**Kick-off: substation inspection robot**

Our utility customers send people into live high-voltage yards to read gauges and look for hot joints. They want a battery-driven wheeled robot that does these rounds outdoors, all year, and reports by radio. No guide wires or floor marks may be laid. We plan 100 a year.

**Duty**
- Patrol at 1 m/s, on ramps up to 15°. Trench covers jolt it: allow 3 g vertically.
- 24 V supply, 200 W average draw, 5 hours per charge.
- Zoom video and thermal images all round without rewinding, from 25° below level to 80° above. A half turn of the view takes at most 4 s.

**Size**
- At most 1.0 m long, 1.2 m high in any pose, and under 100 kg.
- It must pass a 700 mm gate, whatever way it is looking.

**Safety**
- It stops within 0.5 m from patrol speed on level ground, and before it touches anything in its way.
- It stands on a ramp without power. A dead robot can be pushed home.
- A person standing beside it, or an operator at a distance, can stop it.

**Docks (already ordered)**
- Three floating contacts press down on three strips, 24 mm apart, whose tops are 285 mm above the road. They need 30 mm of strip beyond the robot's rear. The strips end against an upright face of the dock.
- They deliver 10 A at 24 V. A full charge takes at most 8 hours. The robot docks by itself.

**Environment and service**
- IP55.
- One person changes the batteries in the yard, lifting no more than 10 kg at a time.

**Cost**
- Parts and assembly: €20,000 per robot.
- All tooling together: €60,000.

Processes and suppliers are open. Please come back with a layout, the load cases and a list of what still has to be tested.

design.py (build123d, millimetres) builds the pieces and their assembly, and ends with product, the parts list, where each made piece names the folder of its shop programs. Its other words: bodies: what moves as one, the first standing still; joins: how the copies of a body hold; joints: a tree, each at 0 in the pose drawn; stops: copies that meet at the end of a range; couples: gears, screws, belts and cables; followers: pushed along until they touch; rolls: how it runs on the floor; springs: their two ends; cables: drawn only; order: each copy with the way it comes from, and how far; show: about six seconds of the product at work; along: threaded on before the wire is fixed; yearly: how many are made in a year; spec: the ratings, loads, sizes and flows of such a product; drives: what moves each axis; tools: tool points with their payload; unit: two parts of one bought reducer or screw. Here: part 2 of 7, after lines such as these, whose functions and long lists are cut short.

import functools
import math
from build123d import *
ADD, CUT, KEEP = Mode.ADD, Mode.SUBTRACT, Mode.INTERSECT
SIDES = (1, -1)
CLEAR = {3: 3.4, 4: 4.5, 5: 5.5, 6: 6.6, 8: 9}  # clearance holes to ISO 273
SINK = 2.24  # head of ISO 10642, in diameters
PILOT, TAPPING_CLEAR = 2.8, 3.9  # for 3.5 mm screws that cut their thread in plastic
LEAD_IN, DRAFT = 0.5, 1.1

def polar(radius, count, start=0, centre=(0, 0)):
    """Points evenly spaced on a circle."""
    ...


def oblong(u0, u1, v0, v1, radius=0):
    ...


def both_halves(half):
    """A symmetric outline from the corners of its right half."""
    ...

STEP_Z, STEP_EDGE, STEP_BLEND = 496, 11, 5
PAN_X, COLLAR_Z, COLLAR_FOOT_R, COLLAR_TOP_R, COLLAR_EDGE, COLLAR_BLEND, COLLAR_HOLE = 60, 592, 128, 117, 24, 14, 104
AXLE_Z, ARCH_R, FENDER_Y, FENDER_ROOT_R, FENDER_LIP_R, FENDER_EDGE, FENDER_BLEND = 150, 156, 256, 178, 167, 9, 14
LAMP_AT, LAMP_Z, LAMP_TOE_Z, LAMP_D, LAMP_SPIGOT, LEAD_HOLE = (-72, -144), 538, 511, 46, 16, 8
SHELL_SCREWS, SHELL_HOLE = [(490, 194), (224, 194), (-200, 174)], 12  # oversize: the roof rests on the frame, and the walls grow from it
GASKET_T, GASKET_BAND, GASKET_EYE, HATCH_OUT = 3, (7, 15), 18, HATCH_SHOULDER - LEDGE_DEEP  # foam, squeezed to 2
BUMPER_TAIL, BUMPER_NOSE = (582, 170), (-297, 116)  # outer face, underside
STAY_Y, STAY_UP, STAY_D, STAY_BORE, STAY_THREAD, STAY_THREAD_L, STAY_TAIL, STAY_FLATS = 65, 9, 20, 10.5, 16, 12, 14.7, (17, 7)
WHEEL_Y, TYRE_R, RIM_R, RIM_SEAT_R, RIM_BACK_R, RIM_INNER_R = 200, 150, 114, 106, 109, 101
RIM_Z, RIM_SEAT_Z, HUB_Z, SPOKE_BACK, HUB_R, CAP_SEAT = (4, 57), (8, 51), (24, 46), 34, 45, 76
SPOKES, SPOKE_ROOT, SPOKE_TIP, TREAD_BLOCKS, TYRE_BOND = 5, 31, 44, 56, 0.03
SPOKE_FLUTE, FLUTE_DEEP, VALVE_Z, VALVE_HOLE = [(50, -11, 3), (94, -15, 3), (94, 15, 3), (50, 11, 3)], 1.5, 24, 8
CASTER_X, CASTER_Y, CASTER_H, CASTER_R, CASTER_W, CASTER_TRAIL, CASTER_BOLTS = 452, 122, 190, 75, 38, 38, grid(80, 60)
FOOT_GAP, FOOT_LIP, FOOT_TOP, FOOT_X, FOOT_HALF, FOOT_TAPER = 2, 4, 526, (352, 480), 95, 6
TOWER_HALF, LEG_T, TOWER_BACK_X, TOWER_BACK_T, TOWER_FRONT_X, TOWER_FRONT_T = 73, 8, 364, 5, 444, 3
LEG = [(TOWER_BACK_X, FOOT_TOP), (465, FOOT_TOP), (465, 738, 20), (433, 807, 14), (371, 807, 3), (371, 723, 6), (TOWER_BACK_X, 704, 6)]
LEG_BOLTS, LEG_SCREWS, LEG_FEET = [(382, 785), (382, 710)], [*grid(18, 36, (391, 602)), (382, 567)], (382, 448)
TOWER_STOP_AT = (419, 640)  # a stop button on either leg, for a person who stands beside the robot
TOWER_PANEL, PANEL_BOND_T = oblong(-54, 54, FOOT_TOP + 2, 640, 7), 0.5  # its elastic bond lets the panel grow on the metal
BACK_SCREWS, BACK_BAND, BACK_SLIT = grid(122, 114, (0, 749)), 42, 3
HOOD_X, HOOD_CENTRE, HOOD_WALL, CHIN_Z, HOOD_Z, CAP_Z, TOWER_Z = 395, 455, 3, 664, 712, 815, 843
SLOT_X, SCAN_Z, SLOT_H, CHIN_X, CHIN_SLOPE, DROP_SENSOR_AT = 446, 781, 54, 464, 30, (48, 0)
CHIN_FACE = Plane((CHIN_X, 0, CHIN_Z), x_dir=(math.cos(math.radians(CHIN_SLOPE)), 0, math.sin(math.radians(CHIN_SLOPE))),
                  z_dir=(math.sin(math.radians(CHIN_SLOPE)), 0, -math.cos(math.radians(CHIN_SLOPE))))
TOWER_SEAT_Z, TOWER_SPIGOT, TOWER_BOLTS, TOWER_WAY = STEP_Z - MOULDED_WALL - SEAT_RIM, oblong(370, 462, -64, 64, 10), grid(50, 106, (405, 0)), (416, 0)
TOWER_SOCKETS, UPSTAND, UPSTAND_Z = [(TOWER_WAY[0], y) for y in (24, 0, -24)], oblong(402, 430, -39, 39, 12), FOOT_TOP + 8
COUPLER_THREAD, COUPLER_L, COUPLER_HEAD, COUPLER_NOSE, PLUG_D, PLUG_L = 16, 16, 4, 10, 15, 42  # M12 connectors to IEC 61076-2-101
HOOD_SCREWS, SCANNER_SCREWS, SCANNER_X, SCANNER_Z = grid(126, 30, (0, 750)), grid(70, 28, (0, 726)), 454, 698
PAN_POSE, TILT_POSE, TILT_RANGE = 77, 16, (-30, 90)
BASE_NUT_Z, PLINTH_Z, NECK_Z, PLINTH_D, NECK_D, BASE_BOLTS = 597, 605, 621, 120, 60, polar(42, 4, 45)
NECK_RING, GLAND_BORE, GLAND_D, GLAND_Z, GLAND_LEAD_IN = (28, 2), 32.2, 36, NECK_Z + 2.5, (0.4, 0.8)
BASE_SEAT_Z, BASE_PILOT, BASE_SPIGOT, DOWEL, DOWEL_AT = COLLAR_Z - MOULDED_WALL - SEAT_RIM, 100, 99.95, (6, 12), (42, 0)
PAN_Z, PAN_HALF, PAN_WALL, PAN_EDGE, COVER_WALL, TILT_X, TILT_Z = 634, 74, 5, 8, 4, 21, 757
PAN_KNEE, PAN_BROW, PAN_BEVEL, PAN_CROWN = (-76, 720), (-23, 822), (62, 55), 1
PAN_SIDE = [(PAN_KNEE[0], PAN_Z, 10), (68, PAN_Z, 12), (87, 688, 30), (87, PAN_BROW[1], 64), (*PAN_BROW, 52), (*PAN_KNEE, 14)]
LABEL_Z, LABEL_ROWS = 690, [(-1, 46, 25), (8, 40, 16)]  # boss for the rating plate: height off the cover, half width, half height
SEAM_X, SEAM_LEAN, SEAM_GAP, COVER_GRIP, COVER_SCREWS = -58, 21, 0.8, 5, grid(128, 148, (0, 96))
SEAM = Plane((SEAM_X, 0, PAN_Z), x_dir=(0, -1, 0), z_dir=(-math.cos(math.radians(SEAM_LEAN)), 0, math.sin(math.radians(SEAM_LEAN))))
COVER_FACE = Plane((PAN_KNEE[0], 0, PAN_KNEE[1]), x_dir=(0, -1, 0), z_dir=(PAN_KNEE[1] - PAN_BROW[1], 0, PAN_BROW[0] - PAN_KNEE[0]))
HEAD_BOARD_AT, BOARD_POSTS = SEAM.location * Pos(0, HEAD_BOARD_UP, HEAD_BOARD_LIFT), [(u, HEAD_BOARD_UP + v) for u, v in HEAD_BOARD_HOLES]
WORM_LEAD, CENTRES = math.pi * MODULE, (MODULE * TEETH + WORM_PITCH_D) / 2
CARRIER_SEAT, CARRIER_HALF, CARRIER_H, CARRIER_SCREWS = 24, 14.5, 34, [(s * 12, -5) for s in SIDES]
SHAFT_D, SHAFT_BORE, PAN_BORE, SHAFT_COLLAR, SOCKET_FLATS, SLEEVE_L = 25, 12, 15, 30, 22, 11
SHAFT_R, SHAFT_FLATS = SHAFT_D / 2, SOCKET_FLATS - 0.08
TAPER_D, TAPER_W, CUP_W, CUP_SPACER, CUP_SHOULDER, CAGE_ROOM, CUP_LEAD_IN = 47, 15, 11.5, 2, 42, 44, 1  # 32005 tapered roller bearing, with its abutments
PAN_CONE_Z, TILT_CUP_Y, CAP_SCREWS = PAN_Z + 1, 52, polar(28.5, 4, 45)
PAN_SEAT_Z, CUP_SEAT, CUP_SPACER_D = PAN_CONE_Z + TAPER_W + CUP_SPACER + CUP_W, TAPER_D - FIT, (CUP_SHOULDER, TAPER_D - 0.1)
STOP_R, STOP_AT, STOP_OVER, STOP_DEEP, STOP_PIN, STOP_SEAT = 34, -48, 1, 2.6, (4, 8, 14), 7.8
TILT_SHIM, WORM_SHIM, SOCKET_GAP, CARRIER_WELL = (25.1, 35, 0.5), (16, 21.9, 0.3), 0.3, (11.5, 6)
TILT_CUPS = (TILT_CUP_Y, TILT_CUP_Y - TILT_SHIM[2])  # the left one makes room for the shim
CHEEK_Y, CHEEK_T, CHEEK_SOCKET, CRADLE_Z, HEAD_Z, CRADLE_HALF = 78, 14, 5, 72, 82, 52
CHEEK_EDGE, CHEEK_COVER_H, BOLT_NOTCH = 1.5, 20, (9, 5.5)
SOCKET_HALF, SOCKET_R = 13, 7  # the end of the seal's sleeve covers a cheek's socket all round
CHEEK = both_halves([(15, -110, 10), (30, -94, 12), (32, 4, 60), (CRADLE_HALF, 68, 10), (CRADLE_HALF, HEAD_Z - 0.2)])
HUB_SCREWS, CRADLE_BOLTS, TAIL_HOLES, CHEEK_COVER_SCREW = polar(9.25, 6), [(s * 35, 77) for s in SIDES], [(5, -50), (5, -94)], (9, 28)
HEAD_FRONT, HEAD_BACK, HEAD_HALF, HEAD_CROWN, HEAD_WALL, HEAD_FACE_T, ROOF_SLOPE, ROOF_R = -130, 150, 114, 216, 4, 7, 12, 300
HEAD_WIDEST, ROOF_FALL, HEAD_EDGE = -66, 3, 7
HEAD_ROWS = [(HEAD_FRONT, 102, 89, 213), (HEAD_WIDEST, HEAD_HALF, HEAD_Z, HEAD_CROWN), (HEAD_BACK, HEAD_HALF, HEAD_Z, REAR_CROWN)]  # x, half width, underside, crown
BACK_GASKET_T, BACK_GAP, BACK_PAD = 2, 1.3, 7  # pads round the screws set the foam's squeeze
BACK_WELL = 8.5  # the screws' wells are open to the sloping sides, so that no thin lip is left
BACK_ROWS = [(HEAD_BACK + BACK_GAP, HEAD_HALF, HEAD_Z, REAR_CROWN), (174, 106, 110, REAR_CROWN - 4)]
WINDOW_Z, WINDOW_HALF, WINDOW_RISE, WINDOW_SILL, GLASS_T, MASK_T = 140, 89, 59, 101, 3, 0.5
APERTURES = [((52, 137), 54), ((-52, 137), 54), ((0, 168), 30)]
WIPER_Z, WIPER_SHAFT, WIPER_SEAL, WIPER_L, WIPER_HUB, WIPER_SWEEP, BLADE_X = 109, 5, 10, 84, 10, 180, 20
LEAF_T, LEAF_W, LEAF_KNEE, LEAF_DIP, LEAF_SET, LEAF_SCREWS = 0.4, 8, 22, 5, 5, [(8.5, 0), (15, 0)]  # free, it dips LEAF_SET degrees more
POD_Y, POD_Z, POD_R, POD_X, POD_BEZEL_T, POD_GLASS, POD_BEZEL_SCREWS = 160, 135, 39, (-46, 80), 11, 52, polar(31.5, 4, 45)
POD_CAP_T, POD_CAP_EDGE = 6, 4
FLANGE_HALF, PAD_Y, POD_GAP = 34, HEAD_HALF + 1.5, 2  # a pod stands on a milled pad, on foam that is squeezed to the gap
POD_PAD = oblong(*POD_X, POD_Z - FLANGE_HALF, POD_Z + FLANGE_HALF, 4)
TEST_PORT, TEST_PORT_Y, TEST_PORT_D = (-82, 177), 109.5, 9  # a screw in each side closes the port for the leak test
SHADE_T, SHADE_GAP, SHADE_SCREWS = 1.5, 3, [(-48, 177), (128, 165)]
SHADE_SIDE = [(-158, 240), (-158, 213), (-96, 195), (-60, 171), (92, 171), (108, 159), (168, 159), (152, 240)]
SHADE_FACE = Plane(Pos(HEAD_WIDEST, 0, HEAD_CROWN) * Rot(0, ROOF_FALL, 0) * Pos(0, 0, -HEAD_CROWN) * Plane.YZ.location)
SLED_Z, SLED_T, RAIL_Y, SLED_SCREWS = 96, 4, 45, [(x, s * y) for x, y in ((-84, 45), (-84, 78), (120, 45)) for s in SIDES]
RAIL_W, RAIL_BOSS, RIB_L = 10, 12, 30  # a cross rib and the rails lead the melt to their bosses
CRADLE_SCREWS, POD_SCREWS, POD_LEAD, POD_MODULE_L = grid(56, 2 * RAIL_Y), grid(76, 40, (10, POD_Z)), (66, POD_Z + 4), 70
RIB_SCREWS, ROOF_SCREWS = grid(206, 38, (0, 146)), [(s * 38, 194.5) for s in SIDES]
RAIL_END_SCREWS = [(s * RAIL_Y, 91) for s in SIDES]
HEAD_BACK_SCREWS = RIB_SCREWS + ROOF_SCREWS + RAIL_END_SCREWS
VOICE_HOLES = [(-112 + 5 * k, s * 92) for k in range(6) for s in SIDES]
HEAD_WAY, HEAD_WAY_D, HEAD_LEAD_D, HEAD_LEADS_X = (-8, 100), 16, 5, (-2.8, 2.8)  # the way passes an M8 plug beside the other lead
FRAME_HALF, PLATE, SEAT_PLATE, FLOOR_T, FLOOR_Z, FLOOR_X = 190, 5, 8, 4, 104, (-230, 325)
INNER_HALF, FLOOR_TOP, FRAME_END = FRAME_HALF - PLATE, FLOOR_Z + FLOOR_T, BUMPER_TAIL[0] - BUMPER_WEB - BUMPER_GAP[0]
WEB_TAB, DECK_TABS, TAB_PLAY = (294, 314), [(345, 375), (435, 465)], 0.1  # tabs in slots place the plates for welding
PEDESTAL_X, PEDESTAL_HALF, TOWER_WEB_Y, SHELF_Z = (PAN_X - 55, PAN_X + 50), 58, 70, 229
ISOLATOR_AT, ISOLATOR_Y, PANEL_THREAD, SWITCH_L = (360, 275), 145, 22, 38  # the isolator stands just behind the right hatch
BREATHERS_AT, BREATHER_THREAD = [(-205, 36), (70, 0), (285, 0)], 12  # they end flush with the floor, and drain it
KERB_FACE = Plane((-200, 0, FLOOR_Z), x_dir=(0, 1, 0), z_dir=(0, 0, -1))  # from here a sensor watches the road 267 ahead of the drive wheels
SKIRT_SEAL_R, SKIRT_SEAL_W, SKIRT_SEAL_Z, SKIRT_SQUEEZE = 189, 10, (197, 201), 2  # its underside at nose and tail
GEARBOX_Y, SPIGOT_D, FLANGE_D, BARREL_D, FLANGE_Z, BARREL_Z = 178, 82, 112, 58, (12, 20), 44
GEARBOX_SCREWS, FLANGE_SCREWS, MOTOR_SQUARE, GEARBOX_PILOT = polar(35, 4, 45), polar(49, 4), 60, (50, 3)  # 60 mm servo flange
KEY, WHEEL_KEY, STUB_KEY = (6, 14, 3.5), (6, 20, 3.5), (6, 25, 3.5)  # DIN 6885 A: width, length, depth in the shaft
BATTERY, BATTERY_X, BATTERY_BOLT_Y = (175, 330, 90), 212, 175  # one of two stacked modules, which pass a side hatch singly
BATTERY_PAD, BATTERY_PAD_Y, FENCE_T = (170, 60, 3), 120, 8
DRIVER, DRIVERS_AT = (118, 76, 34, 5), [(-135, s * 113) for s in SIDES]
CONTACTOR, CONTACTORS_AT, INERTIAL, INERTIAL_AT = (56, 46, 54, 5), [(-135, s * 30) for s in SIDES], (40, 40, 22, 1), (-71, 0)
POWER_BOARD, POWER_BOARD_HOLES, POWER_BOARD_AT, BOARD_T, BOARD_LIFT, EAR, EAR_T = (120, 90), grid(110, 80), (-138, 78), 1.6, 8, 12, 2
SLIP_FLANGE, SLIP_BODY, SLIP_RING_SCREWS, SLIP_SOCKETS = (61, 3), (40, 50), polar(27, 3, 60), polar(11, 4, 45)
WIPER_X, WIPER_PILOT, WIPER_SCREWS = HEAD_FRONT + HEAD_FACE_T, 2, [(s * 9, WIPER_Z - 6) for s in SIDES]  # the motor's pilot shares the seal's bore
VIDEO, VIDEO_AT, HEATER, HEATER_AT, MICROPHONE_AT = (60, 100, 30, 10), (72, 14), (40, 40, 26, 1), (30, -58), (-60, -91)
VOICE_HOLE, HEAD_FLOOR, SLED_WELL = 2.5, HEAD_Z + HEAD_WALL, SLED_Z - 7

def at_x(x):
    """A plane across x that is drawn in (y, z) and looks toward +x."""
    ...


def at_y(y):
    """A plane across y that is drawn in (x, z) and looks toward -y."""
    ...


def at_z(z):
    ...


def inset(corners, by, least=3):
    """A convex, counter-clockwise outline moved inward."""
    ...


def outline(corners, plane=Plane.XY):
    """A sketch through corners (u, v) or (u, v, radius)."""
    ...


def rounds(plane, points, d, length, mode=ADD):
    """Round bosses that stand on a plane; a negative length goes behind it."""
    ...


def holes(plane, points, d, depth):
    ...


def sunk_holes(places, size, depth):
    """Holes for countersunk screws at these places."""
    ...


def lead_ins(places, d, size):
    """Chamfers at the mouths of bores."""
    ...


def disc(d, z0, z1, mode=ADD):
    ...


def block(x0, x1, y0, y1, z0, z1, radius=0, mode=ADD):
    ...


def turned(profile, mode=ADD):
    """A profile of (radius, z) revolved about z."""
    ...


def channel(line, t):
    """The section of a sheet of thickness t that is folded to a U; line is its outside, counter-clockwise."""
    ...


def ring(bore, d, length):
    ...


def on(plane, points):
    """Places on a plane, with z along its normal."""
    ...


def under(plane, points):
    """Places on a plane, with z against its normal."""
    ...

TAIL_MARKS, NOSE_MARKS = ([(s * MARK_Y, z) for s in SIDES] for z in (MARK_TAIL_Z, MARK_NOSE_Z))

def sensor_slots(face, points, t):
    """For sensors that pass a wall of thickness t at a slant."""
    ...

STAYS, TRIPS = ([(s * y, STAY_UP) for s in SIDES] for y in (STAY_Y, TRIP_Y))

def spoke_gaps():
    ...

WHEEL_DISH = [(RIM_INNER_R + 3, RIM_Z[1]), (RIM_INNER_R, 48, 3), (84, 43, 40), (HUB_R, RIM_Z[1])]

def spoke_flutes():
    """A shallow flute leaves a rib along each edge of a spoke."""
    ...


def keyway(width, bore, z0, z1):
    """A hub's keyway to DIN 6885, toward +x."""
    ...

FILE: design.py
def make_wheel():
    with BuildPart() as wheel:
        hub = [(CAP_SEAT / 2 + LEAD_IN, RIM_Z[1]), (CAP_SEAT / 2, RIM_Z[1] - LEAD_IN), (CAP_SEAT / 2, HUB_Z[1]),
               (AXLE_R, HUB_Z[1]), (AXLE_R, HUB_Z[0]), (19, HUB_Z[0]), (22, SPOKE_BACK)]
        rim = [(RIM_INNER_R, SPOKE_BACK, 2), (RIM_INNER_R + 1, RIM_Z[0]), (RIM_BACK_R, RIM_Z[0]), (RIM_BACK_R, RIM_SEAT_Z[0]), (RIM_SEAT_R, RIM_SEAT_Z[0])]
        lip = [(RIM_SEAT_R, RIM_SEAT_Z[1]), (RIM_R, RIM_SEAT_Z[1]), (RIM_R, RIM_Z[1] - 2), (RIM_R - 2, RIM_Z[1])]
        turned(hub + rim + lip + WHEEL_DISH)
        add(spoke_gaps() + spoke_flutes(), mode=CUT)
        holes(at_x(RIM_INNER_R - 2), [(0, VALVE_Z)], VALVE_HOLE, 10)
        keyway(KEY[0], 2 * AXLE_R, *HUB_Z)
    return wheel.part


# The cap is held by an O-ring, and a blade in the groove under its rim lifts it
CAP_R, CAP_RIM_Z, CAP_RING, CAP_GROOVE = CAP_SEAT / 2 - 0.1, 9, (72, 2), (72.7, 3.6, 6.4)
HUB_CAP = [(0, 13), (40, 13), (42, 11.5), (42, 10.5), (39.5, 10.5), (39.5, CAP_RIM_Z), (CAP_R, CAP_RIM_Z), (CAP_R, 2), (CAP_R - LEAD_IN, 1), (34, 1), (34, 11), (0, 11)]


def make_hub_cap():
    with BuildPart() as cap:
        turned(HUB_CAP)
        relief(*CAP_GROOVE)
    return cap.part


def o_ring(bore, cord):
    with BuildPart() as part:
        Torus((bore + cord) / 2, cord / 2)
    return part.part


def make_tyre():
    with BuildPart() as notch:
        for z, s in ((RIM_Z[1] + 4, -1), (RIM_Z[0] - 3, 1)):
            extrude(outline([(TYRE_R - 15, z), (TYRE_R - 5, z + s * 10), (TYRE_R - 3, z + s * 19), (TYRE_R + 2, z + s * 19), (TYRE_R + 2, z)], at_y(2)), 4)
    with BuildPart() as tyre:
        seat, back = RIM_SEAT_R + TYRE_BOND, RIM_BACK_R + TYRE_BOND  # bonded to its rim, and filled with foam through the valve
        bead = [(RIM_R, RIM_Z[1]), (RIM_R, RIM_SEAT_Z[1]), (seat, RIM_SEAT_Z[1]), (seat, RIM_SEAT_Z[0]), (back, RIM_SEAT_Z[0]), (back, RIM_Z[0])]
        grooves = [(TYRE_R - deep, z + dz) for z in (23, 34) for deep, dz in ((0, 0), (3, 0), (3, 3), (0, 3))]
        turned([*bead, (TYRE_R, RIM_Z[0] - 2, 17), *grooves, (TYRE_R, RIM_Z[1] + 4, 15)])
        with PolarLocations(0, TREAD_BLOCKS, 180 / TREAD_BLOCKS):
            add(notch.part, mode=CUT)
    return tyre.part


def make_tyre_valve():
    """An angled valve between two spokes."""
    knee = RIM_INNER_R - 14
    with BuildPart() as valve:
        rounds(at_x(knee), [(0, VALVE_Z)], 1.1 * VALVE_HOLE, RIM_SEAT_R - knee - 0.5)
        rounds(at_z(VALVE_Z - 5), [(knee, 0)], 10, 11)
        rounds(at_z(VALVE_Z), [(knee, 0)], 7.7, 10)
        rounds(at_z(VALVE_Z + 10), [(knee, 0)], 10, 11)  # cap
    return valve.part


def make_caster_plate():
    with BuildPart() as plate:
        block(-50, 50, -42.5, 42.5, CASTER_H - 4, CASTER_H, 8)
        disc(70, CASTER_H - 16, CASTER_H - 4)
        disc(20, CASTER_H - 16, CASTER_H - 4, CUT)
        holes(at_z(CASTER_H), CASTER_BOLTS, CLEAR[8], -4)
    return plate.part


def make_caster_fork():
    top, half = CASTER_H - 16.1, CASTER_W / 2 + 3
    with BuildPart() as fork:
        extrude(outline([(-30, top), (CASTER_TRAIL - 10, CASTER_R - 14, 10), (CASTER_TRAIL + 17, CASTER_R - 14, 10), (28, top)], at_y(half + 4)), 2 * half + 8)
        block(-40, 70, -half, half, 0, top - 12, mode=CUT)
        disc(76, top - 10, top)
        disc(19.9, top, top + 11)
        rounds(at_y(half + 10), [(CASTER_TRAIL, CASTER_R)], 12, 2 * half + 20)
    return fork.part


def make_caster_hub():
    half, rim = CASTER_W / 2, CASTER_R - 20
    side = [(6.05, half + 2.8), (17, half + 2.8), (19, 6), (rim - 6, 6), (rim - 4, half), (rim, half)]
    with BuildPart() as hub:
        turned(side + [(r, -z) for r, z in side[::-1]])
        with PolarLocations(rim / 2 + 6, 6):
            Box(rim - 19, 3, CASTER_W - 8)
    return hub.part


def make_caster_tyre():
    with BuildPart() as tyre:
        turned([(CASTER_R - 20, -CASTER_W / 2), (CASTER_R, -CASTER_W / 2, 12), (CASTER_R, CASTER_W / 2, 12), (CASTER_R - 20, CASTER_W / 2)])
    return tyre.part


# ---------------------------------------------------------------- scanner tower

FOOT_PLAN = oblong(*FOOT_X, -FOOT_HALF, FOOT_HALF, FOOT_TAPER + 3)
FOOT_SCREWS = [(x, s * (TOWER_HALF + LEG_T / 2)) for x in LEG_FEET for s in SIDES]


def make_tower_foot():
    under = STEP_Z + FOOT_GAP
    with BuildPart() as foot:
        loft([outline(FOOT_PLAN, at_z(under + FOOT_LIP)), outline(inset(FOOT_PLAN, FOOT_TAPER), at_z(FOOT_TOP))], ruled=True)
        extrude(outline(FOOT_PLAN, at_z(under)), FOOT_LIP)
        extrude(outline(TOWER_SPIGOT, at_z(TOWER_SEAT_Z)), under - TOWER_SEAT_Z)  # stands on the frame, clear of the shell
        extrude(outline(UPSTAND, at_z(FOOT_TOP)), UPSTAND_Z - FOOT_TOP)  # lifts the couplers out of the rain that enters the scanner's slot
        block(380, 434, -40, 40, TOWER_SEAT_Z, FOOT_TOP - 6, 12, CUT)
        holes(at_z(UPSTAND_Z), TOWER_SOCKETS, COUPLER_THREAD, -COUPLER_L)
        holes(at_z(TOWER_SEAT_Z), TOWER_BOLTS, CLEAR[6], FOOT_TOP - TOWER_SEAT_Z)
        holes(at_z(under), FOOT_SCREWS, CLEAR[4], FOOT_TOP - under)
        holes(at_z(under), FOOT_SCREWS, 8, FOOT_TOP - 12 - under)
    return foot.part


def make_tower_gasket():
    with BuildPart() as gasket:
        extrude(outline(inset(FOOT_PLAN, 1)), GASKET_T)
        extrude(outline(inset(TOWER_SPIGOT, -1)), GASKET_T, mode=CUT)
    return gasket.part


def make_tower_coupler():
    with BuildPart() as coupler:
        disc(12, -COUPLER_L - COUPLER_NOSE, COUPLER_HEAD + COUPLER_NOSE)
        disc(COUPLER_THREAD, -COUPLER_L, 0)
        hexagon(19, 0, COUPLER_HEAD)
    return coupler.part


def make_tower_plug():
    """z = 0 on the end of the coupler's nose."""
    mouth = 1 - COUPLER_NOSE
    return lathed([(6, 0), (6, mouth), (PLUG_D / 2, mouth), (PLUG_D / 2, mouth + PLUG_L - 12), (4.5, mouth + PLUG_L)])


def make_tower_leg():
    with BuildPart() as leg:
        extrude(outline(LEG), LEG_T)
        holes(Plane.XY, LEG_BOLTS, CLEAR[6], LEG_T)
        holes(Plane.XY, LEG_SCREWS, CLEAR[3], LEG_T)
        holes(Plane.XY, [TOWER_STOP_AT], PANEL_THREAD + 0.5, LEG_T)
        holes(at_y(FOOT_TOP), [(x, LEG_T / 2) for x in LEG_FEET], 4, -10)
    return leg.part


def make_tower_back():
    with BuildPart() as back:
        block(0.3 - TOWER_HALF, TOWER_HALF - 0.3, FOOT_TOP + 0.5, TOWER_Z - 5, 0, TOWER_BACK_T, 2)
        block(-BACK_BAND, BACK_BAND, FOOT_TOP, TOWER_Z, 0, 2, mode=CUT)
        block(-BACK_BAND, BACK_BAND, FOOT_TOP, FOOT_TOP + BACK_SLIT, 0, TOWER_BACK_T, mode=CUT)  # drains the tower
        holes(Plane.XY, BACK_SCREWS, CLEAR[5], TOWER_BACK_T)
    return back.part


TOWER_FRONT = [(373, -TOWER_HALF), (TOWER_FRONT_X, -TOWER_HALF, 7), (TOWER_FRONT_X, TOWER_HALF, 7), (373, TOWER_HALF)]


def make_tower_front():
    with BuildPart() as front:
        extrude(outline(channel(TOWER_FRONT, TOWER_FRONT_T), at_z(FOOT_TOP + 0.5)), CHIN_Z - FOOT_TOP - 1)
        holes(at_y(TOWER_HALF), LEG_SCREWS, 3, 2 * TOWER_HALF)
        holes(at_y(TOWER_HALF), [TOWER_STOP_AT], PANEL_THREAD + 0.5, 2 * TOWER_HALF)
    return front.part


def make_panel_bond():
    with BuildPart() as bond:
        extrude(outline(TOWER_PANEL), PANEL_BOND_T)
    return bond.part


def make_tower_panel():
    with BuildPart() as panel:
        extrude(outline(TOWER_PANEL, at_z(PANEL_BOND_T)), 6 - PANEL_BOND_T)
        block(-36, 36, FOOT_TOP + 14, 618, 2, 6, 5, CUT)
        fillet(panel.edges().group_by(Axis.Z)[-1], 2)
    return panel.part


def hood_plan(z, t=0, back=HOOD_X):
    """The hood seen from above, t inside its skin."""
    half = TOWER_HALF - 0.3 - t
    with BuildSketch(at_z(z)) as plan:
        with BuildLine():
            ThreePointArc((HOOD_CENTRE, -half), (HOOD_CENTRE + half, 0), (HOOD_CENTRE, half))
            Polyline((HOOD_CENTRE, half), (back, half), (back, -half), (HOOD_CENTRE, -half))
        make_face()
    return plan.sketch


def hood_band(z0, z1, start):
    with BuildPart() as band:
        extrude(hood_plan(z0, -2, TOWER_BACK_X), z1 - z0)
        fillet(band.edges().filter_by(Axis.Z, reverse=True), 1.5)
        split(bisect_by=at_x(start), keep=Keep.TOP)
    return band.part


def make_scanner_hood():
    with BuildPart() as hood:
        extrude(hood_plan(HOOD_Z), CAP_Z - HOOD_Z)
        add([hood_band(z, z + 10, LEG[1][0] + 1) for z in (HOOD_Z, HOOD_Z + 22)])
        extrude(hood_plan(HOOD_Z, HOOD_WALL), CAP_Z - HOOD_Z, mode=CUT)
        rounds(at_x(HOOD_X), HOOD_SCREWS, 15, 14)
        holes(at_x(HOOD_X), HOOD_SCREWS, PILOT, 11)
        with BuildSketch(Plane.XZ):
            with Locations((SLOT_X + 100, SCAN_Z)):
                SlotOverall(200, SLOT_H)
        extrude(amount=TOWER_HALF + 5, both=True, mode=CUT)
    return hood.part


def hood_lip(z0, z1, root):
    """A lip that locates the cap or the chin in the hood."""
    with BuildPart() as lip:
        extrude(hood_plan(z0, HOOD_WALL + 0.2, HOOD_X + 1), z1 - z0)
        extrude(hood_plan(root, 1, HOOD_X + 1), 2)
        extrude(hood_plan(z0, HOOD_WALL + 2), z1 - z0, mode=CUT)
    return lip.part


def make_scanner_cap():
    back = TOWER_BACK_X + TOWER_BACK_T + 0.3
    with BuildPart() as cap:
        extrude(hood_plan(CAP_Z, 0, back), TOWER_Z - CAP_Z)
        fillet(cap.edges().group_by(Axis.Z)[-1], 5)
        add(hood_band(CAP_Z + 5, CAP_Z + 15, back))
        extrude(hood_plan(CAP_Z, HOOD_WALL, back), TOWER_Z - CAP_Z - 5, mode=CUT)  # open behind, to slide off the scanner
        add(hood_lip(CAP_Z - 4, CAP_Z + 2, CAP_Z))
    return cap.part


def chin_window(plane, margin=0):
    with BuildSketch(plane) as sketch:
        with Locations((-16, 0)):
            Ellipse(83 + margin, 66 + margin)
        with Locations((22 - margin, 0)):
            Rectangle(80, 160, align=(Align.MIN, Align.CENTER), mode=KEEP)
        fillet(sketch.vertices().group_by(Axis.X)[0], 6 + max(margin, 0))
    return sketch.sketch


def chin_body(t):
    with BuildPart() as body:
        extrude(hood_plan(CHIN_Z + t, t), HOOD_Z - CHIN_Z - t)
        split(bisect_by=CHIN_FACE.offset(-t * 1.5), keep=Keep.BOTTOM)
    return body.part


def make_scanner_chin():
    with BuildPart() as chin:
        add(chin_body(0))
        add(chin_body(HOOD_WALL), mode=CUT)
        add(hood_lip(HOOD_Z - 2, HOOD_Z + 4, HOOD_Z - 2))
        extrude(chin_window(CHIN_FACE, 0.3), -2, mode=CUT)
        extrude(chin_window(CHIN_FACE, -5), -5, mode=CUT)
        holes(at_z(CHIN_Z), [TOWER_WAY], 24, HOOD_WALL)
    return chin.part


def make_chin_window():
    with BuildPart() as window:
        extrude(chin_window(Plane.XY), 2)
        holes(Plane.XY, [DROP_SENSOR_AT], 16.3, 2)
    return window.part


# ---------------------------------------------------------------- pan body

GLAND_INSIDE = [(GLAND_BORE / 2 + GLAND_LEAD_IN[0], GLAND_Z), (GLAND_BORE / 2, GLAND_Z - GLAND_LEAD_IN[1]), (GLAND_BORE / 2, NECK_Z), (SHAFT_R + LEAD_IN, NECK_Z)]
PAN_BASE = [(23, BASE_SEAT_Z), (BASE_SPIGOT / 2 - LEAD_IN, BASE_SEAT_Z), (BASE_SPIGOT / 2, BASE_SEAT_Z + LEAD_IN), (BASE_SPIGOT / 2, COLLAR_Z + FOOT_GAP),
            (PLINTH_D / 2, COLLAR_Z + FOOT_GAP), (PLINTH_D / 2, PLINTH_Z - 1), (PLINTH_D / 2 - 1, PLINTH_Z),
            (NECK_D / 2, PLINTH_Z), (NECK_D / 2, NECK_Z - 1), (NECK_D / 2 - 1, NECK_Z),
            (GLAND_D / 2, NECK_Z), (GLAND_D / 2, GLAND_Z), *GLAND_INSIDE,
            (SHAFT_R, NECK_Z - LEAD_IN), (SHAFT_R, BASE_NUT_Z), (23, BASE_NUT_Z)]


def make_pan_base():
    with BuildPart() as base:
        turned(PAN_BASE)
        keyway(KEY[0], SHAFT_D, BASE_NUT_Z, NECK_Z)
        holes(at_z(BASE_SEAT_Z), BASE_BOLTS, CLEAR[8], PLINTH_Z - BASE_SEAT_Z)
        holes(at_z(BASE_SEAT_Z), [DOWEL_AT], DOWEL[0] + 0.1, 6)
        holes(at_z(BASE_SEAT_Z), SLIP_RING_SCREWS, 3, 8)
    return base.part


def make_collar_gasket():
    return ring(BASE_SPIGOT + 2, PLINTH_D - 1, GASKET_T)


@functools.cache
def pan_body(t=0):
    """The pan body's outside, or what lies t under it."""
    with BuildPart() as body:
        fall = (PAN_HALF - t) * math.tan(math.radians(DRAFT))
        loft([outline(inset(PAN_SIDE, t - PAN_CROWN), at_y(0)), outline(inset(PAN_SIDE, t - PAN_CROWN + fall), at_y(PAN_HALF - t))], ruled=True)
        fillet(body.edges().group_by(Axis.Y)[-1], PAN_EDGE - t)
        split(bisect_by=Plane(Pos(PAN_BEVEL[0], PAN_HALF, 0) * Rot(0, 0, PAN_BEVEL[1]) * Plane.YZ.location).offset(-t), keep=Keep.BOTTOM)
        mirror(about=Plane.XZ)
    return body.part


PAN_PILLARS = [(-CENTRES - v, u) for u, v in CARRIER_SCREWS]
TILT_PILLARS = [(TILT_X - u, TILT_Z - CENTRES - v) for u, v in CARRIER_SCREWS]


def pan_room():
    """The room inside the pan housing, round its bosses"""
    with BuildPart() as room:
        add(pan_body(PAN_WALL))
        turned([(0, PAN_Z), (35, PAN_Z), (34, PAN_Z + 12), (28.5, PAN_Z + 16), (28.5, PAN_SEAT_Z + 4), (0, PAN_SEAT_Z + 4)], CUT)
        holes(at_z(PAN_Z), PAN_PILLARS, 15, CARRIER_SEAT)
        holes(at_y(PAN_HALF), TILT_PILLARS, 15, CARRIER_SEAT)
        for s in SIDES:
            holes(at_y(s * PAN_HALF), [(TILT_X, TILT_Z)], TAPER_D + 10, s * (PAN_HALF - TILT_CUP_Y + 4))
        for u, v in COVER_SCREWS:
            out = math.copysign(6, u)
            extrude(outline(oblong(u + out - 11, u + out + 11, v - 5.5, v + 5.5, 5), SEAM.offset(3)), -17, mode=CUT)
    return room.part


def pan_core():
    """The room, less the posts on the bearing bosses that carry the head board"""
    with BuildPart() as core:
        add(pan_room())
        holes(SEAM.offset(3), BOARD_POSTS, 9, -16)
    return core.part


def stop_groove():
    """The arc in the left wall in which the tilt stop runs."""
    with BuildSketch(at_y(-PAN_HALF)) as groove:
        with BuildLine():
            path = CenterArc((TILT_X, TILT_Z), STOP_R, STOP_AT - TILT_RANGE[1] - STOP_OVER, TILT_RANGE[1] - TILT_RANGE[0] + 2 * STOP_OVER)
        SlotArc(path, STOP_PIN[1] + 1)
    return groove.sketch


def make_pan_housing():
    with BuildPart() as housing:
        add(pan_body())
        add(pan_core(), mode=CUT)
        split(bisect_by=SEAM, keep=Keep.BOTTOM)
        split(bisect_by=at_z(PAN_Z), keep=Keep.TOP)
        disc(CUP_SEAT, PAN_Z, PAN_SEAT_Z, CUT)
        disc(CAGE_ROOM, PAN_Z, PAN_SEAT_Z + 5, CUT)
        lead_ins(under(at_z(PAN_Z), [(0, 0)]) + flanks(PAN_HALF, [(TILT_X, TILT_Z)]), CUP_SEAT, CUP_LEAD_IN)
        holes(at_z(PAN_Z), CAP_SCREWS, 3, 8)
        holes(at_y(PAN_HALF), [(TILT_X, TILT_Z)], CUP_SHOULDER, 2 * PAN_HALF)
        for s, seat in zip(SIDES, TILT_CUPS):
            holes(at_y(s * PAN_HALF), [(TILT_X, TILT_Z)], CUP_SEAT, s * (PAN_HALF - seat))
        for plane, pillars in ((at_z(PAN_Z), PAN_PILLARS), (at_y(PAN_HALF), TILT_PILLARS)):
            holes(plane, pillars, 6.2, CARRIER_SEAT)  # oversize, to set the mesh
            holes(plane, pillars, *CARRIER_WELL)
        holes(SEAM, COVER_SCREWS, 4, -9)
        holes(SEAM, BOARD_POSTS, 3, -7.5)
        extrude(stop_groove(), STOP_DEEP, dir=(0, 1, 0), mode=CUT)
    return housing.part


def cover_body(t):
    """The pan body with the facets of its cover."""
    with BuildPart() as body:
        add(pan_body(t))
        front = Plane((PAN_KNEE[0], 0, PAN_KNEE[1]), x_dir=(0, -1, 0), z_dir=(-1, 0, 0))
        for face, half, lean in ((front, 54, 33), (COVER_FACE, 53, 48)):
            for s in SIDES:
                split(bisect_by=Plane(face.location * Pos(s * half, 0) * Rot(0, s * lean, 0)).offset(-t), keep=Keep.BOTTOM)
    return body.part


def cover_room():
    with BuildPart() as room:
        add(cover_body(COVER_WALL))
        holes(SEAM.offset(-5), COVER_SCREWS, 16, 45)
    return room.part


def cover_outside():
    with BuildPart() as body:
        add(cover_body(0))
        rows = [(both_halves([(0, LABEL_Z - rise - 1.3), (half, LABEL_Z - rise, 4), (half, LABEL_Z + rise, 4), (0, LABEL_Z + rise + 1.3)]), out)
                for out, half, rise in LABEL_ROWS]
        loft([outline(corners, at_x(PAN_KNEE[0] - out)) for corners, out in rows], ruled=True)
    return body.part


def make_pan_cover():
    with BuildPart() as cover:
        add(cover_outside())
        add(cover_room(), mode=CUT)
        split(bisect_by=SEAM.offset(SEAM_GAP), keep=Keep.TOP)
        holes(SEAM, COVER_SCREWS, CLEAR[4], COVER_GRIP)
        holes(SEAM.offset(COVER_GRIP), COVER_SCREWS, 8.5, 40)
    return cover.part


def make_pan_gasket():
    with BuildPart() as gasket:
        extrude(SEAM.to_local_coords(section(pan_body(PAN_CROWN), SEAM, mode=Mode.PRIVATE)), 1, dir=(0, 0, 1))
        extrude(SEAM.to_local_coords(section(pan_room(), SEAM, mode=Mode.PRIVATE)), 1, dir=(0, 0, 1), mode=CUT)
        holes(Plane.XY, COVER_SCREWS, CLEAR[4], 1)
    return gasket.part


# ---------------------------------------------------------------- head


def cheek(outer, socket):
    """A cheek that lies on z = 0; outer is 1 if its outer face is the upper one."""
    with BuildPart() as plate:
        extrude(outline(CHEEK), CHEEK_T)
        chamfer(plate.edges().group_by(Axis.Z)[-outer], CHEEK_EDGE)
        extrude(outline(oblong(-SOCKET_HALF, SOCKET_HALF, -SOCKET_FLATS / 2, SOCKET_FLATS / 2, SOCKET_R), at_z(0 if outer else CHEEK_T - socket)), socket, mode=CUT)
        holes(Plane.XY, HUB_SCREWS, CLEAR[3], CHEEK_T)
        holes(Plane.XY, CRADLE_BOLTS, CLEAR[5], CHEEK_T)
        holes(Plane.XY, TAIL_HOLES, 5, CHEEK_T)  # for trim weights
    return plate.part


STOP_SCREW = polar(STOP_R, 1, STOP_AT)


def make_left_cheek():
    with BuildPart() as plate:
        add(cheek(1, CHEEK_SOCKET))
        holes(Plane.XY, STOP_SCREW, CLEAR[4], CHEEK_T)
        holes(Plane.XY, STOP_SCREW, STOP_PIN[1] + 0.1, STOP_SEAT)
        with BuildSketch():
            with BuildLine():
                path = CenterArc((0, 0), 21, 30, 55)
            SlotArc(path, 5)
        extrude(amount=CHEEK_T, dir=(0, 0, 1), mode=CUT)
    return plate.part


def make_right_cheek():
    with BuildPart() as plate:
        add(cheek(0, CHEEK_SOCKET + SOCKET_GAP))  # clear of the shaft's end, so that it clamps sleeves, cone and worm wheel
        disc(SHAFT_BORE, 0, CHEEK_T, CUT)
        holes(Plane.XY, [CHEEK_COVER_SCREW], 4, CHEEK_T)
    return plate.part


def make_cheek_cover():
    plan = [(-14, -36, 10), (14, -36, 10), (49, HEAD_Z - 0.5, 0), (-49, HEAD_Z - 0.5, 0)]
    with BuildPart() as cover:
        extrude(outline(plan), -CHEEK_COVER_H)
        fillet([e for e in cover.edges().group_by(Axis.Z)[0] if e.center().Y < HEAD_Z - 1], 4)
        extrude(outline(inset(plan, 2.5)), 2.5 - CHEEK_COVER_H, mode=CUT)
        rounds(Plane.XY, [CHEEK_COVER_SCREW], 12, -CHEEK_COVER_H)
        holes(Plane.XY, [CHEEK_COVER_SCREW], CLEAR[4], -CHEEK_COVER_H)
        holes(at_z(-12), [CHEEK_COVER_SCREW], 8, -CHEEK_COVER_H)
        for x, z in CRADLE_BOLTS:  # open notches for the bolts' heads
            block(x - BOLT_NOTCH[0] / 2, x + BOLT_NOTCH[0] / 2, z, HEAD_Z, -BOLT_NOTCH[1], 0, mode=CUT)
        block(HEAD_WAY[0] - 7, HEAD_WAY[0] + 7, HEAD_Z - 4, HEAD_Z, -16, 0, mode=CUT)
    return cover.part


def head_section(half, low, crown, t=0):
    """The camera housing seen from the front: flat underside, upright sides, crowned roof."""
    slope = math.radians(ROOF_SLOPE)
    peak = crown + ROOF_R * (1 / math.cos(slope) - 1)
    eaves = peak - half * math.tan(slope)
    return inset([(-half, low, 18), (half, low, 18), (half, eaves, 18), (0, peak, ROOF_R), (-half, eaves, 18)], t)


def head_loft(rows, t=0):
    with BuildPart() as body:
        loft([outline(head_section(*row[1:], t), at_x(row[0])) for row in rows], ruled=True)
    return body.part


def window_outline(plane, margin=0):
    """The oval window, with the nose through which the wiper's shaft comes."""
    with BuildSketch(plane) as sketch:
        with Locations((0, WINDOW_Z)):
            Ellipse(WINDOW_RISE + margin, WINDOW_HALF + margin, rotation=-90)
        sill = WINDOW_SILL - margin
        add(outline(both_halves([(100, 60), (100, sill), (17 - margin, sill, 6), (0, WIPER_Z + 24 - 2 * margin, 8)])), mode=CUT)
        fillet([v for v in sketch.vertices() if abs(v.X) > 40 and v.Y < sill + 1], 8)
    return sketch.sketch


def head_outside(rows=HEAD_ROWS):
    """The camera housing as it is cast: its underside has draft toward both sides."""
    def half_section(x, half, low, crown):
        _, (_, _, radius), *roof = head_section(half, low, crown)
        keel, side = (low + (y + radius - half) * math.tan(math.radians(DRAFT)) for y in (0, half))
        return split(outline([(-half, side, radius), (0, keel), (half, side, radius), *roof], at_x(x)), Plane.XZ, Keep.BOTTOM, mode=Mode.PRIVATE)

    with BuildPart() as body:
        loft([half_section(*row) for row in rows], ruled=True)
        fillet([e for e in body.edges().group_by(Axis.X)[0] if e.center().Y > 1], HEAD_EDGE)
        mirror(about=Plane.XZ)
    return body.part

def head_room():
    """The room inside the camera housing, round its rails, bosses and screw lugs"""
    with BuildPart() as room:
        add(head_loft(HEAD_ROWS, HEAD_WALL))
        split(bisect_by=at_x(HEAD_FRONT + HEAD_FACE_T), keep=Keep.TOP)
        for x, y in SLED_SCREWS[:4]:
            block(HEAD_FRONT, HEAD_BACK if abs(y) == RAIL_Y else x, y - RAIL_W / 2, y + RAIL_W / 2, HEAD_Z, SLED_Z, mode=CUT)
        holes(at_z(HEAD_Z), SLED_SCREWS + CRADLE_SCREWS, RAIL_BOSS, SLED_Z - HEAD_Z)
        block(-RAIL_W / 2, RAIL_W / 2, -RAIL_Y, RAIL_Y, HEAD_Z, SLED_Z - 2, mode=CUT)
        for y, z in ROOF_SCREWS:
            extrude(outline(oblong(y - 5, y + 5, z - 5, z + 15, 4), at_x(HEAD_BACK)), -15, mode=CUT)
        for y, z in RIB_SCREWS:
            middle = y + math.copysign(6, y)
            extrude(outline(oblong(middle - 10.5, middle + 10.5, z - 4.5, z + 4.5, 4), at_x(HEAD_BACK)), -RIB_L, mode=CUT)
        for s in SIDES:
            holes(at_y(s * HEAD_HALF), SHADE_SCREWS[:1], 11, s * 8)
            holes(at_y(s * HEAD_HALF), [TEST_PORT], 11, s * 11)
            holes(at_y(s * HEAD_HALF), POD_SCREWS, 11, s * 10)
    return room.part


def head_front_openings():
    with BuildPart() as openings:
        extrude(window_outline(at_x(HEAD_FRONT), 0.4), GLASS_T + MASK_T, dir=(1, 0, 0))
        for centre, d in APERTURES:
            rounds(at_x(HEAD_FRONT), [centre], d + 2, HEAD_FACE_T)
    return openings.part


def make_camera_housing():
    with BuildPart() as housing:
        add(head_outside())
        split(bisect_by=at_z(HEAD_Z), keep=Keep.TOP)
        for s in SIDES:
            extrude(outline(POD_PAD, at_y(s * PAD_Y)), s * HEAD_WALL)
        add(head_room(), mode=CUT)
        add(head_front_openings(), mode=CUT)
        holes(at_x(HEAD_FRONT), [(0, WIPER_Z)], WIPER_SEAL, HEAD_FACE_T)
        sunk_holes(under(at_x(HEAD_FRONT), WIPER_SCREWS), 3, HEAD_FACE_T)
        holes(at_x(HEAD_BACK), HEAD_BACK_SCREWS, 4, -10)
        holes(at_z(HEAD_Z), SLED_SCREWS, CLEAR[4], SLED_Z - HEAD_Z)
        holes(at_z(HEAD_Z), SLED_SCREWS, 8, SLED_WELL - HEAD_Z)
        holes(at_z(HEAD_Z), CRADLE_SCREWS, 5, SLED_Z - HEAD_Z)
        holes(at_z(HEAD_Z), [HEAD_WAY], HEAD_WAY_D, 14)
        holes(at_z(HEAD_Z), [*VOICE_HOLES, MICROPHONE_AT], VOICE_HOLE, 14)
        for s in SIDES:
            pad, port = at_y(s * PAD_Y), at_y(s * TEST_PORT_Y)
            holes(pad, POD_SCREWS, 4, s * 8.5)
            holes(pad, [POD_LEAD], LEAD_HOLE, s * (PAD_Y - HEAD_HALF + HEAD_WALL))
            holes(at_y(s * HEAD_HALF), SHADE_SCREWS, 4, s * 9)
            holes(port, [TEST_PORT], TEST_PORT_D, -s * HEAD_WALL)
            holes(port, [TEST_PORT], 4, s * 8)
    return housing.part


def make_camera_back():
    with BuildPart() as room:
        add(head_loft(BACK_ROWS, HEAD_WALL))
        split(bisect_by=at_x(BACK_ROWS[1][0] - 3), keep=Keep.BOTTOM)
        holes(at_x(HEAD_BACK), HEAD_BACK_SCREWS, 17, 30)
    with BuildPart() as back:
        add(head_loft(BACK_ROWS))
        fillet(back.edges().group_by(Axis.X)[-1], 4)
        add(room.part, mode=CUT)
        rounds(at_x(HEAD_BACK), HEAD_BACK_SCREWS, BACK_PAD, BACK_GAP)
        holes(at_x(HEAD_BACK), HEAD_BACK_SCREWS, CLEAR[4], COVER_GRIP)
        with BuildSketch(at_x(HEAD_BACK + COVER_GRIP)) as wells:
            for points, turn in ((RIB_SCREWS[:2], 0), (ROOF_SCREWS, 90), (RIB_SCREWS[2:], 180), (RAIL_END_SCREWS, 270)):
                with Locations(*points):
                    Circle(BACK_WELL / 2)
                    Rectangle(2 * BACK_WELL, BACK_WELL, rotation=turn, align=(Align.MIN, Align.CENTER))
        extrude(wells.sketch, 30, mode=CUT)
    return back.part


def make_camera_gasket():
    with BuildPart() as gasket:
        extrude(outline(head_section(*HEAD_ROWS[-1][1:])), BACK_GASKET_T)
        extrude(outline(head_section(*HEAD_ROWS[-1][1:], 6)), BACK_GASKET_T, mode=CUT)
        rounds(Plane.XY, HEAD_BACK_SCREWS, 14, BACK_GASKET_T)
        holes(Plane.XY, HEAD_BACK_SCREWS, BACK_PAD, BACK_GASKET_T)
    return gasket.part


def vent_membrane(side):
    """It covers the holes under the nose from within"""
    (first, y), (last, _) = VOICE_HOLES[0], VOICE_HOLES[-1]
    with BuildPart() as membrane:
        block(first - 6, last + 6, side * y - 5, side * y + 5, HEAD_Z, WIPER_Z)
        add(head_loft(HEAD_ROWS, HEAD_WALL + 0.05), mode=KEEP)
        add(head_loft(HEAD_ROWS, HEAD_WALL + 0.35), mode=CUT)
    return membrane.part


def make_camera_window():
    with BuildPart() as glass:
        extrude(window_outline(Plane.XY), GLASS_T, dir=(0, 0, 1))
    return glass.part


def make_window_mask():
    with BuildPart() as mask:
        extrude(window_outline(Plane.XY), MASK_T, dir=(0, 0, 1))
        for centre, d in APERTURES:
            holes(Plane.XY, [centre], d, MASK_T)
    return mask.part


SHADE_SECTION = head_section(*HEAD_ROWS[1][1:], -SHADE_GAP)


def make_sunshade():
    with BuildPart() as form:
        extrude(outline(SHADE_SECTION, SHADE_FACE), 300, both=True)
        extrude(outline(SHADE_SIDE, at_y(150)), 300, mode=KEEP)
    skin = [f for f in form.faces() if abs(f.normal_at().dot(SHADE_FACE.z_dir)) < 1e-3 and f.normal_at().Z > -0.5]
    with BuildPart() as shade:
        thicken(skin, SHADE_T)
        holes(at_y(150), SHADE_SCREWS, CLEAR[4], 300)
    return shade.part


POD_L, POD_FLANGE = POD_X[1] - POD_X[0], PAD_Y + POD_GAP - POD_Y
POD_MODULE_R, POD_GROOVE_R, POD_GROOVE_Z = 25.8, 24, -40  # a set screw reaches into the groove round the module's barrel
POD_SET_SCREW = [(0, POD_GROOVE_Z)]
POD_FEET, POD_BORE = [(z - POD_Z, POD_X[0] - x) for x, z in POD_SCREWS], (51.8, POD_MODULE_L + 2)
# A pod is set over four countersunk heads that stand off the housing; cone points, turned from outside, wedge under them
STUD_SPACER, STUD_HOLE, DRAW_X, DRAW_L, DRAW_TIP = (4.3, 6, 5), 9.2, POD_FLANGE + 3.6, 10, 0.5
STUD_TOP = PAD_Y + STUD_SPACER[2] + (4 * SINK - STUD_SPACER[0]) / 2
STUD_DEEP = STUD_TOP - POD_Y - POD_FLANGE
DRAW_Y, DRAW_SCREWS = POD_FEET[0][0] + 2 * SINK - (STUD_TOP - POD_Y - DRAW_X - DRAW_TIP), [(DRAW_X, z) for _, z in POD_FEET[::2]]


def pod_section():
    """An extruded tube with a flange toward -x, and four ribs that take the screws and centre the module."""
    with BuildSketch() as sketch:
        Circle(POD_R)
        Polygon((0, -12), (0, 12), (POD_FLANGE + 8, FLANGE_HALF), (POD_FLANGE, FLANGE_HALF), (POD_FLANGE, -FLANGE_HALF), (POD_FLANGE + 8, -FLANGE_HALF), align=None)
        fillet([v for v in sketch.vertices() if POD_FLANGE + 9 < v.X < 0], 10)
        Circle(POD_R - 3.5, mode=CUT)
        with Locations(*POD_BEZEL_SCREWS):
            Circle(6)
        fillet([v for v in sketch.vertices() if abs(v.Y) > 1 and math.isclose(math.hypot(v.X, v.Y), POD_R - 3.5, abs_tol=0.01)], 1.5)
    return sketch.sketch


def make_pod():
    with BuildPart() as pod:
        extrude(pod_section(), POD_L, dir=(0, 0, -1))
        holes(Plane.XY, POD_BEZEL_SCREWS, 3, -10)
        holes(at_z(-POD_L), POD_BEZEL_SCREWS, 3, 10)
        disc(POD_BORE[0], -POD_BORE[1], 0, CUT)
        holes(at_x(POD_FLANGE), POD_FEET, STUD_HOLE, STUD_DEEP)
        for s in SIDES:
            holes(at_y(s * FLANGE_HALF), DRAW_SCREWS, 4, s * (DRAW_L + 1))
        holes(at_x(POD_FLANGE), POD_SET_SCREW, 4, 12)
        holes(at_x(POD_FLANGE), [(0, POD_X[0] - POD_LEAD[0])], 2 * LEAD_HOLE, 20)
    return pod.part


def make_pod_gasket():
    with BuildPart() as gasket:
        extrude(outline(inset(POD_PAD, 0.5)), GASKET_T)
        extrude(outline(inset(POD_PAD, 5.5)), GASKET_T, mode=CUT)
    return gasket.part


def make_pod_draw_screw():
    with BuildPart() as part:
        turned([(0, 0), (DRAW_TIP, 0), (2, 2 - DRAW_TIP), (2, DRAW_L), (0, DRAW_L)])
        hexagon(2, DRAW_L - 2.5, DRAW_L, CUT)
    return part.part


def make_pod_end_gasket():
    with BuildPart() as gasket:
        add(ring(POD_GLASS + 1, 2 * POD_R, 1))
        holes(Plane.XY, POD_BEZEL_SCREWS, CLEAR[3], 1)
    return gasket.part


def make_pod_cap():
    with BuildPart() as cap:
        turned([(0, 0), (POD_R, 0), (POD_R, POD_CAP_T, POD_CAP_EDGE), (0, POD_CAP_T)])
        sunk_holes(on(at_z(POD_CAP_T), POD_BEZEL_SCREWS), 3, POD_CAP_T)
    return cap.part


POD_BEZEL = [(POD_GLASS / 2 + 0.1, 0), (POD_R + 1, 0), (POD_R + 1, POD_BEZEL_T - 2), (POD_R - 1, POD_BEZEL_T),
             (24.5, POD_BEZEL_T), (23, POD_BEZEL_T - 4), (POD_GLASS / 2 + 0.1, POD_BEZEL_T - 4)]


def make_pod_bezel():
    with BuildPart() as bezel:
        turned(POD_BEZEL)
        holes(Plane.XY, POD_BEZEL_SCREWS, 3.2, POD_BEZEL_T)
        holes(at_z(POD_BEZEL_T), POD_BEZEL_SCREWS, 6, -4)
    return bezel.part


def make_wiper_arm():
    with BuildPart() as arm:
        with BuildSketch() as plan:
            Circle(8)
            Rectangle(BLADE_X - 1, LEAF_W + 2, align=(Align.MIN, Align.CENTER))
            fillet([v for v in plan.vertices() if 1 < v.X < 8], 4)
        extrude(amount=WIPER_HUB)
        disc(WIPER_SHAFT, 0, WIPER_HUB, CUT)
        holes(Plane.XY, LEAF_SCREWS, 3, WIPER_HUB)
        holes(at_x(-8), [(0, 5)], 3, 7)
    return arm.part


BLADE_SEAT = Plane(Pos(LEAF_KNEE, 0, WIPER_HUB) * Rot(0, LEAF_DIP, 0) * Pos((BLADE_X + WIPER_L) / 2 - LEAF_KNEE, 0, 0))
LEAF = [(4, WIPER_HUB, 0), (LEAF_KNEE, WIPER_HUB, 5 * LEAF_T), (*tuple(BLADE_SEAT.from_local_coords((5, 0)))[::2], 0)]


def make_wiper_spring():
    """It presses the middle of the blade on the glass with 2 N."""
    tip = BLADE_SEAT.from_local_coords((5, 0, LEAF_T))
    back = [(tip.X, tip.Z), (LEAF_KNEE + LEAF_T * math.tan(math.radians(LEAF_DIP / 2)), WIPER_HUB + LEAF_T, 6 * LEAF_T), (LEAF[0][0], WIPER_HUB + LEAF_T)]
    with BuildPart() as leaf:
        extrude(outline(LEAF + back, at_y(LEAF_W / 2)), LEAF_W)
        holes(at_z(WIPER_HUB), LEAF_SCREWS, 3.2, LEAF_T)
        holes(BLADE_SEAT, [(0, 0)], 3.2, LEAF_T)
    return leaf.part


# ---------------------------------------------------------------- frame


def ears(size, centre=(0, 0)):
    """The two screw holes of a boxed unit."""
    return [(centre[0] + s * (size[0] + EAR) / 2, centre[1]) for s in SIDES]


def tab_slot(u0, u1, v0, v1):
    block(u0 - TAB_PLAY, u1 + TAB_PLAY, v0 - TAB_PLAY, v1 + TAB_PLAY, 0, PLATE, mode=CUT)


def bumper_holes(plane, low, t):
    """For the stays and switches of a bumper whose underside is at low."""
    for points, d in ((STAYS, STAY_THREAD), (TRIPS, 12)):
        holes(plane, [(y, low + z) for y, z in points], d + 0.5, t)


def make_side_plate():
    top = [(FRAME_END, 184), (FRAME_END, SHELF_Z - PLATE), (250, SHELF_Z - PLATE, 30), (80, 352, 40), (-80, 352, 40), (FLOOR_X[0], 222, 10)]
    lobe = [(FLOOR_X[0], FLOOR_Z), (-55, FLOOR_Z, 10), (-25, 90, 20), (25, 90, 20), (55, FLOOR_Z, 10), (FLOOR_X[1], FLOOR_Z, 5), (FLOOR_X[1] + 12, 184, 10)]
    with BuildPart() as plate:
        extrude(outline(lobe + top), PLATE)
        holes(Plane.XY, [(0, AXLE_Z)], SPIGOT_D + 0.3, PLATE)
        holes(Plane.XY, [(x, AXLE_Z + z) for x, z in FLANGE_SCREWS] + SHELL_SCREWS, 5, PLATE)
        for x, tab in zip(PEDESTAL_X, DECK_TABS):
            tab_slot(x, x + PLATE, *WEB_TAB)
            tab_slot(*tab, CASTER_H, CASTER_H + PLATE)
    return plate.part


FLOOR_PAN = [(FLOOR_X[0], SKIRT_SEAL_Z[0] + SKIRT_SEAL_W), (FLOOR_X[0], FLOOR_Z, 9), (FLOOR_X[1], FLOOR_Z, 9), (FLOOR_X[1], CASTER_H)]
FLOOR_SCREWS = [ear for size, places in ((DRIVER, DRIVERS_AT), (CONTACTOR, CONTACTORS_AT), (INERTIAL, [INERTIAL_AT])) for at in places for ear in ears(size, at)]
BATTERY_BOLTS = [(BATTERY_X, s * BATTERY_BOLT_Y) for s in SIDES]


def make_floor_pan():
    with BuildPart() as pan:
        extrude(outline(channel(FLOOR_PAN, FLOOR_T), at_y(INNER_HALF)), 2 * INNER_HALF)
        holes(at_z(FLOOR_Z), FLOOR_SCREWS, 4, FLOOR_T)
        holes(at_z(FLOOR_Z), BATTERY_BOLTS, CLEAR[6], FLOOR_T)
        holes(at_z(FLOOR_Z), BREATHERS_AT, BREATHER_THREAD, FLOOR_T)
        sensor_slots(KERB_FACE, [(0, 0)], FLOOR_T)
        holes(at_x(FLOOR_X[0]), NOSE_MARKS, PANEL_THREAD + 0.5, FLOOR_T)
        bumper_holes(at_x(FLOOR_X[0]), BUMPER_NOSE[1], FLOOR_T)
    return pan.part


def make_battery_fence():
    with BuildPart() as fence:
        block(-BATTERY[0] / 2 - 9, BATTERY[0] / 2 + 9, 1 - INNER_HALF, INNER_HALF - 1, 0, FENCE_T, 6)
        block(-BATTERY[0] / 2 - 1, BATTERY[0] / 2 + 1, -BATTERY[1] / 2 - 1, BATTERY[1] / 2 + 1, 0, FENCE_T, 3, CUT)
        block(0, BATTERY[0], -20, 20, 0, FENCE_T, mode=CUT)  # lets water through to the drain
        holes(Plane.XY, [(0, s * BATTERY_BOLT_Y) for s in SIDES], 8, FENCE_T)
    return fence.part


def make_battery_pad():
    length, width, t = BATTERY_PAD
    with BuildPart() as pad:
        block(-length / 2, length / 2, -width / 2, width / 2, 0, t, 5)
    return pad.part


def make_battery_bar():
    with BuildPart() as bar:
        block(-20, 20, -BATTERY_BOLT_Y - 9, BATTERY_BOLT_Y + 9, 0, PLATE, 8)
        holes(Plane.XY, [(0, s * BATTERY_BOLT_Y) for s in SIDES], 7, PLATE)
    return bar.part


DECK_BOLTS = [(CASTER_X + x, s * CASTER_Y + y) for s in SIDES for x, y in CASTER_BOLTS]
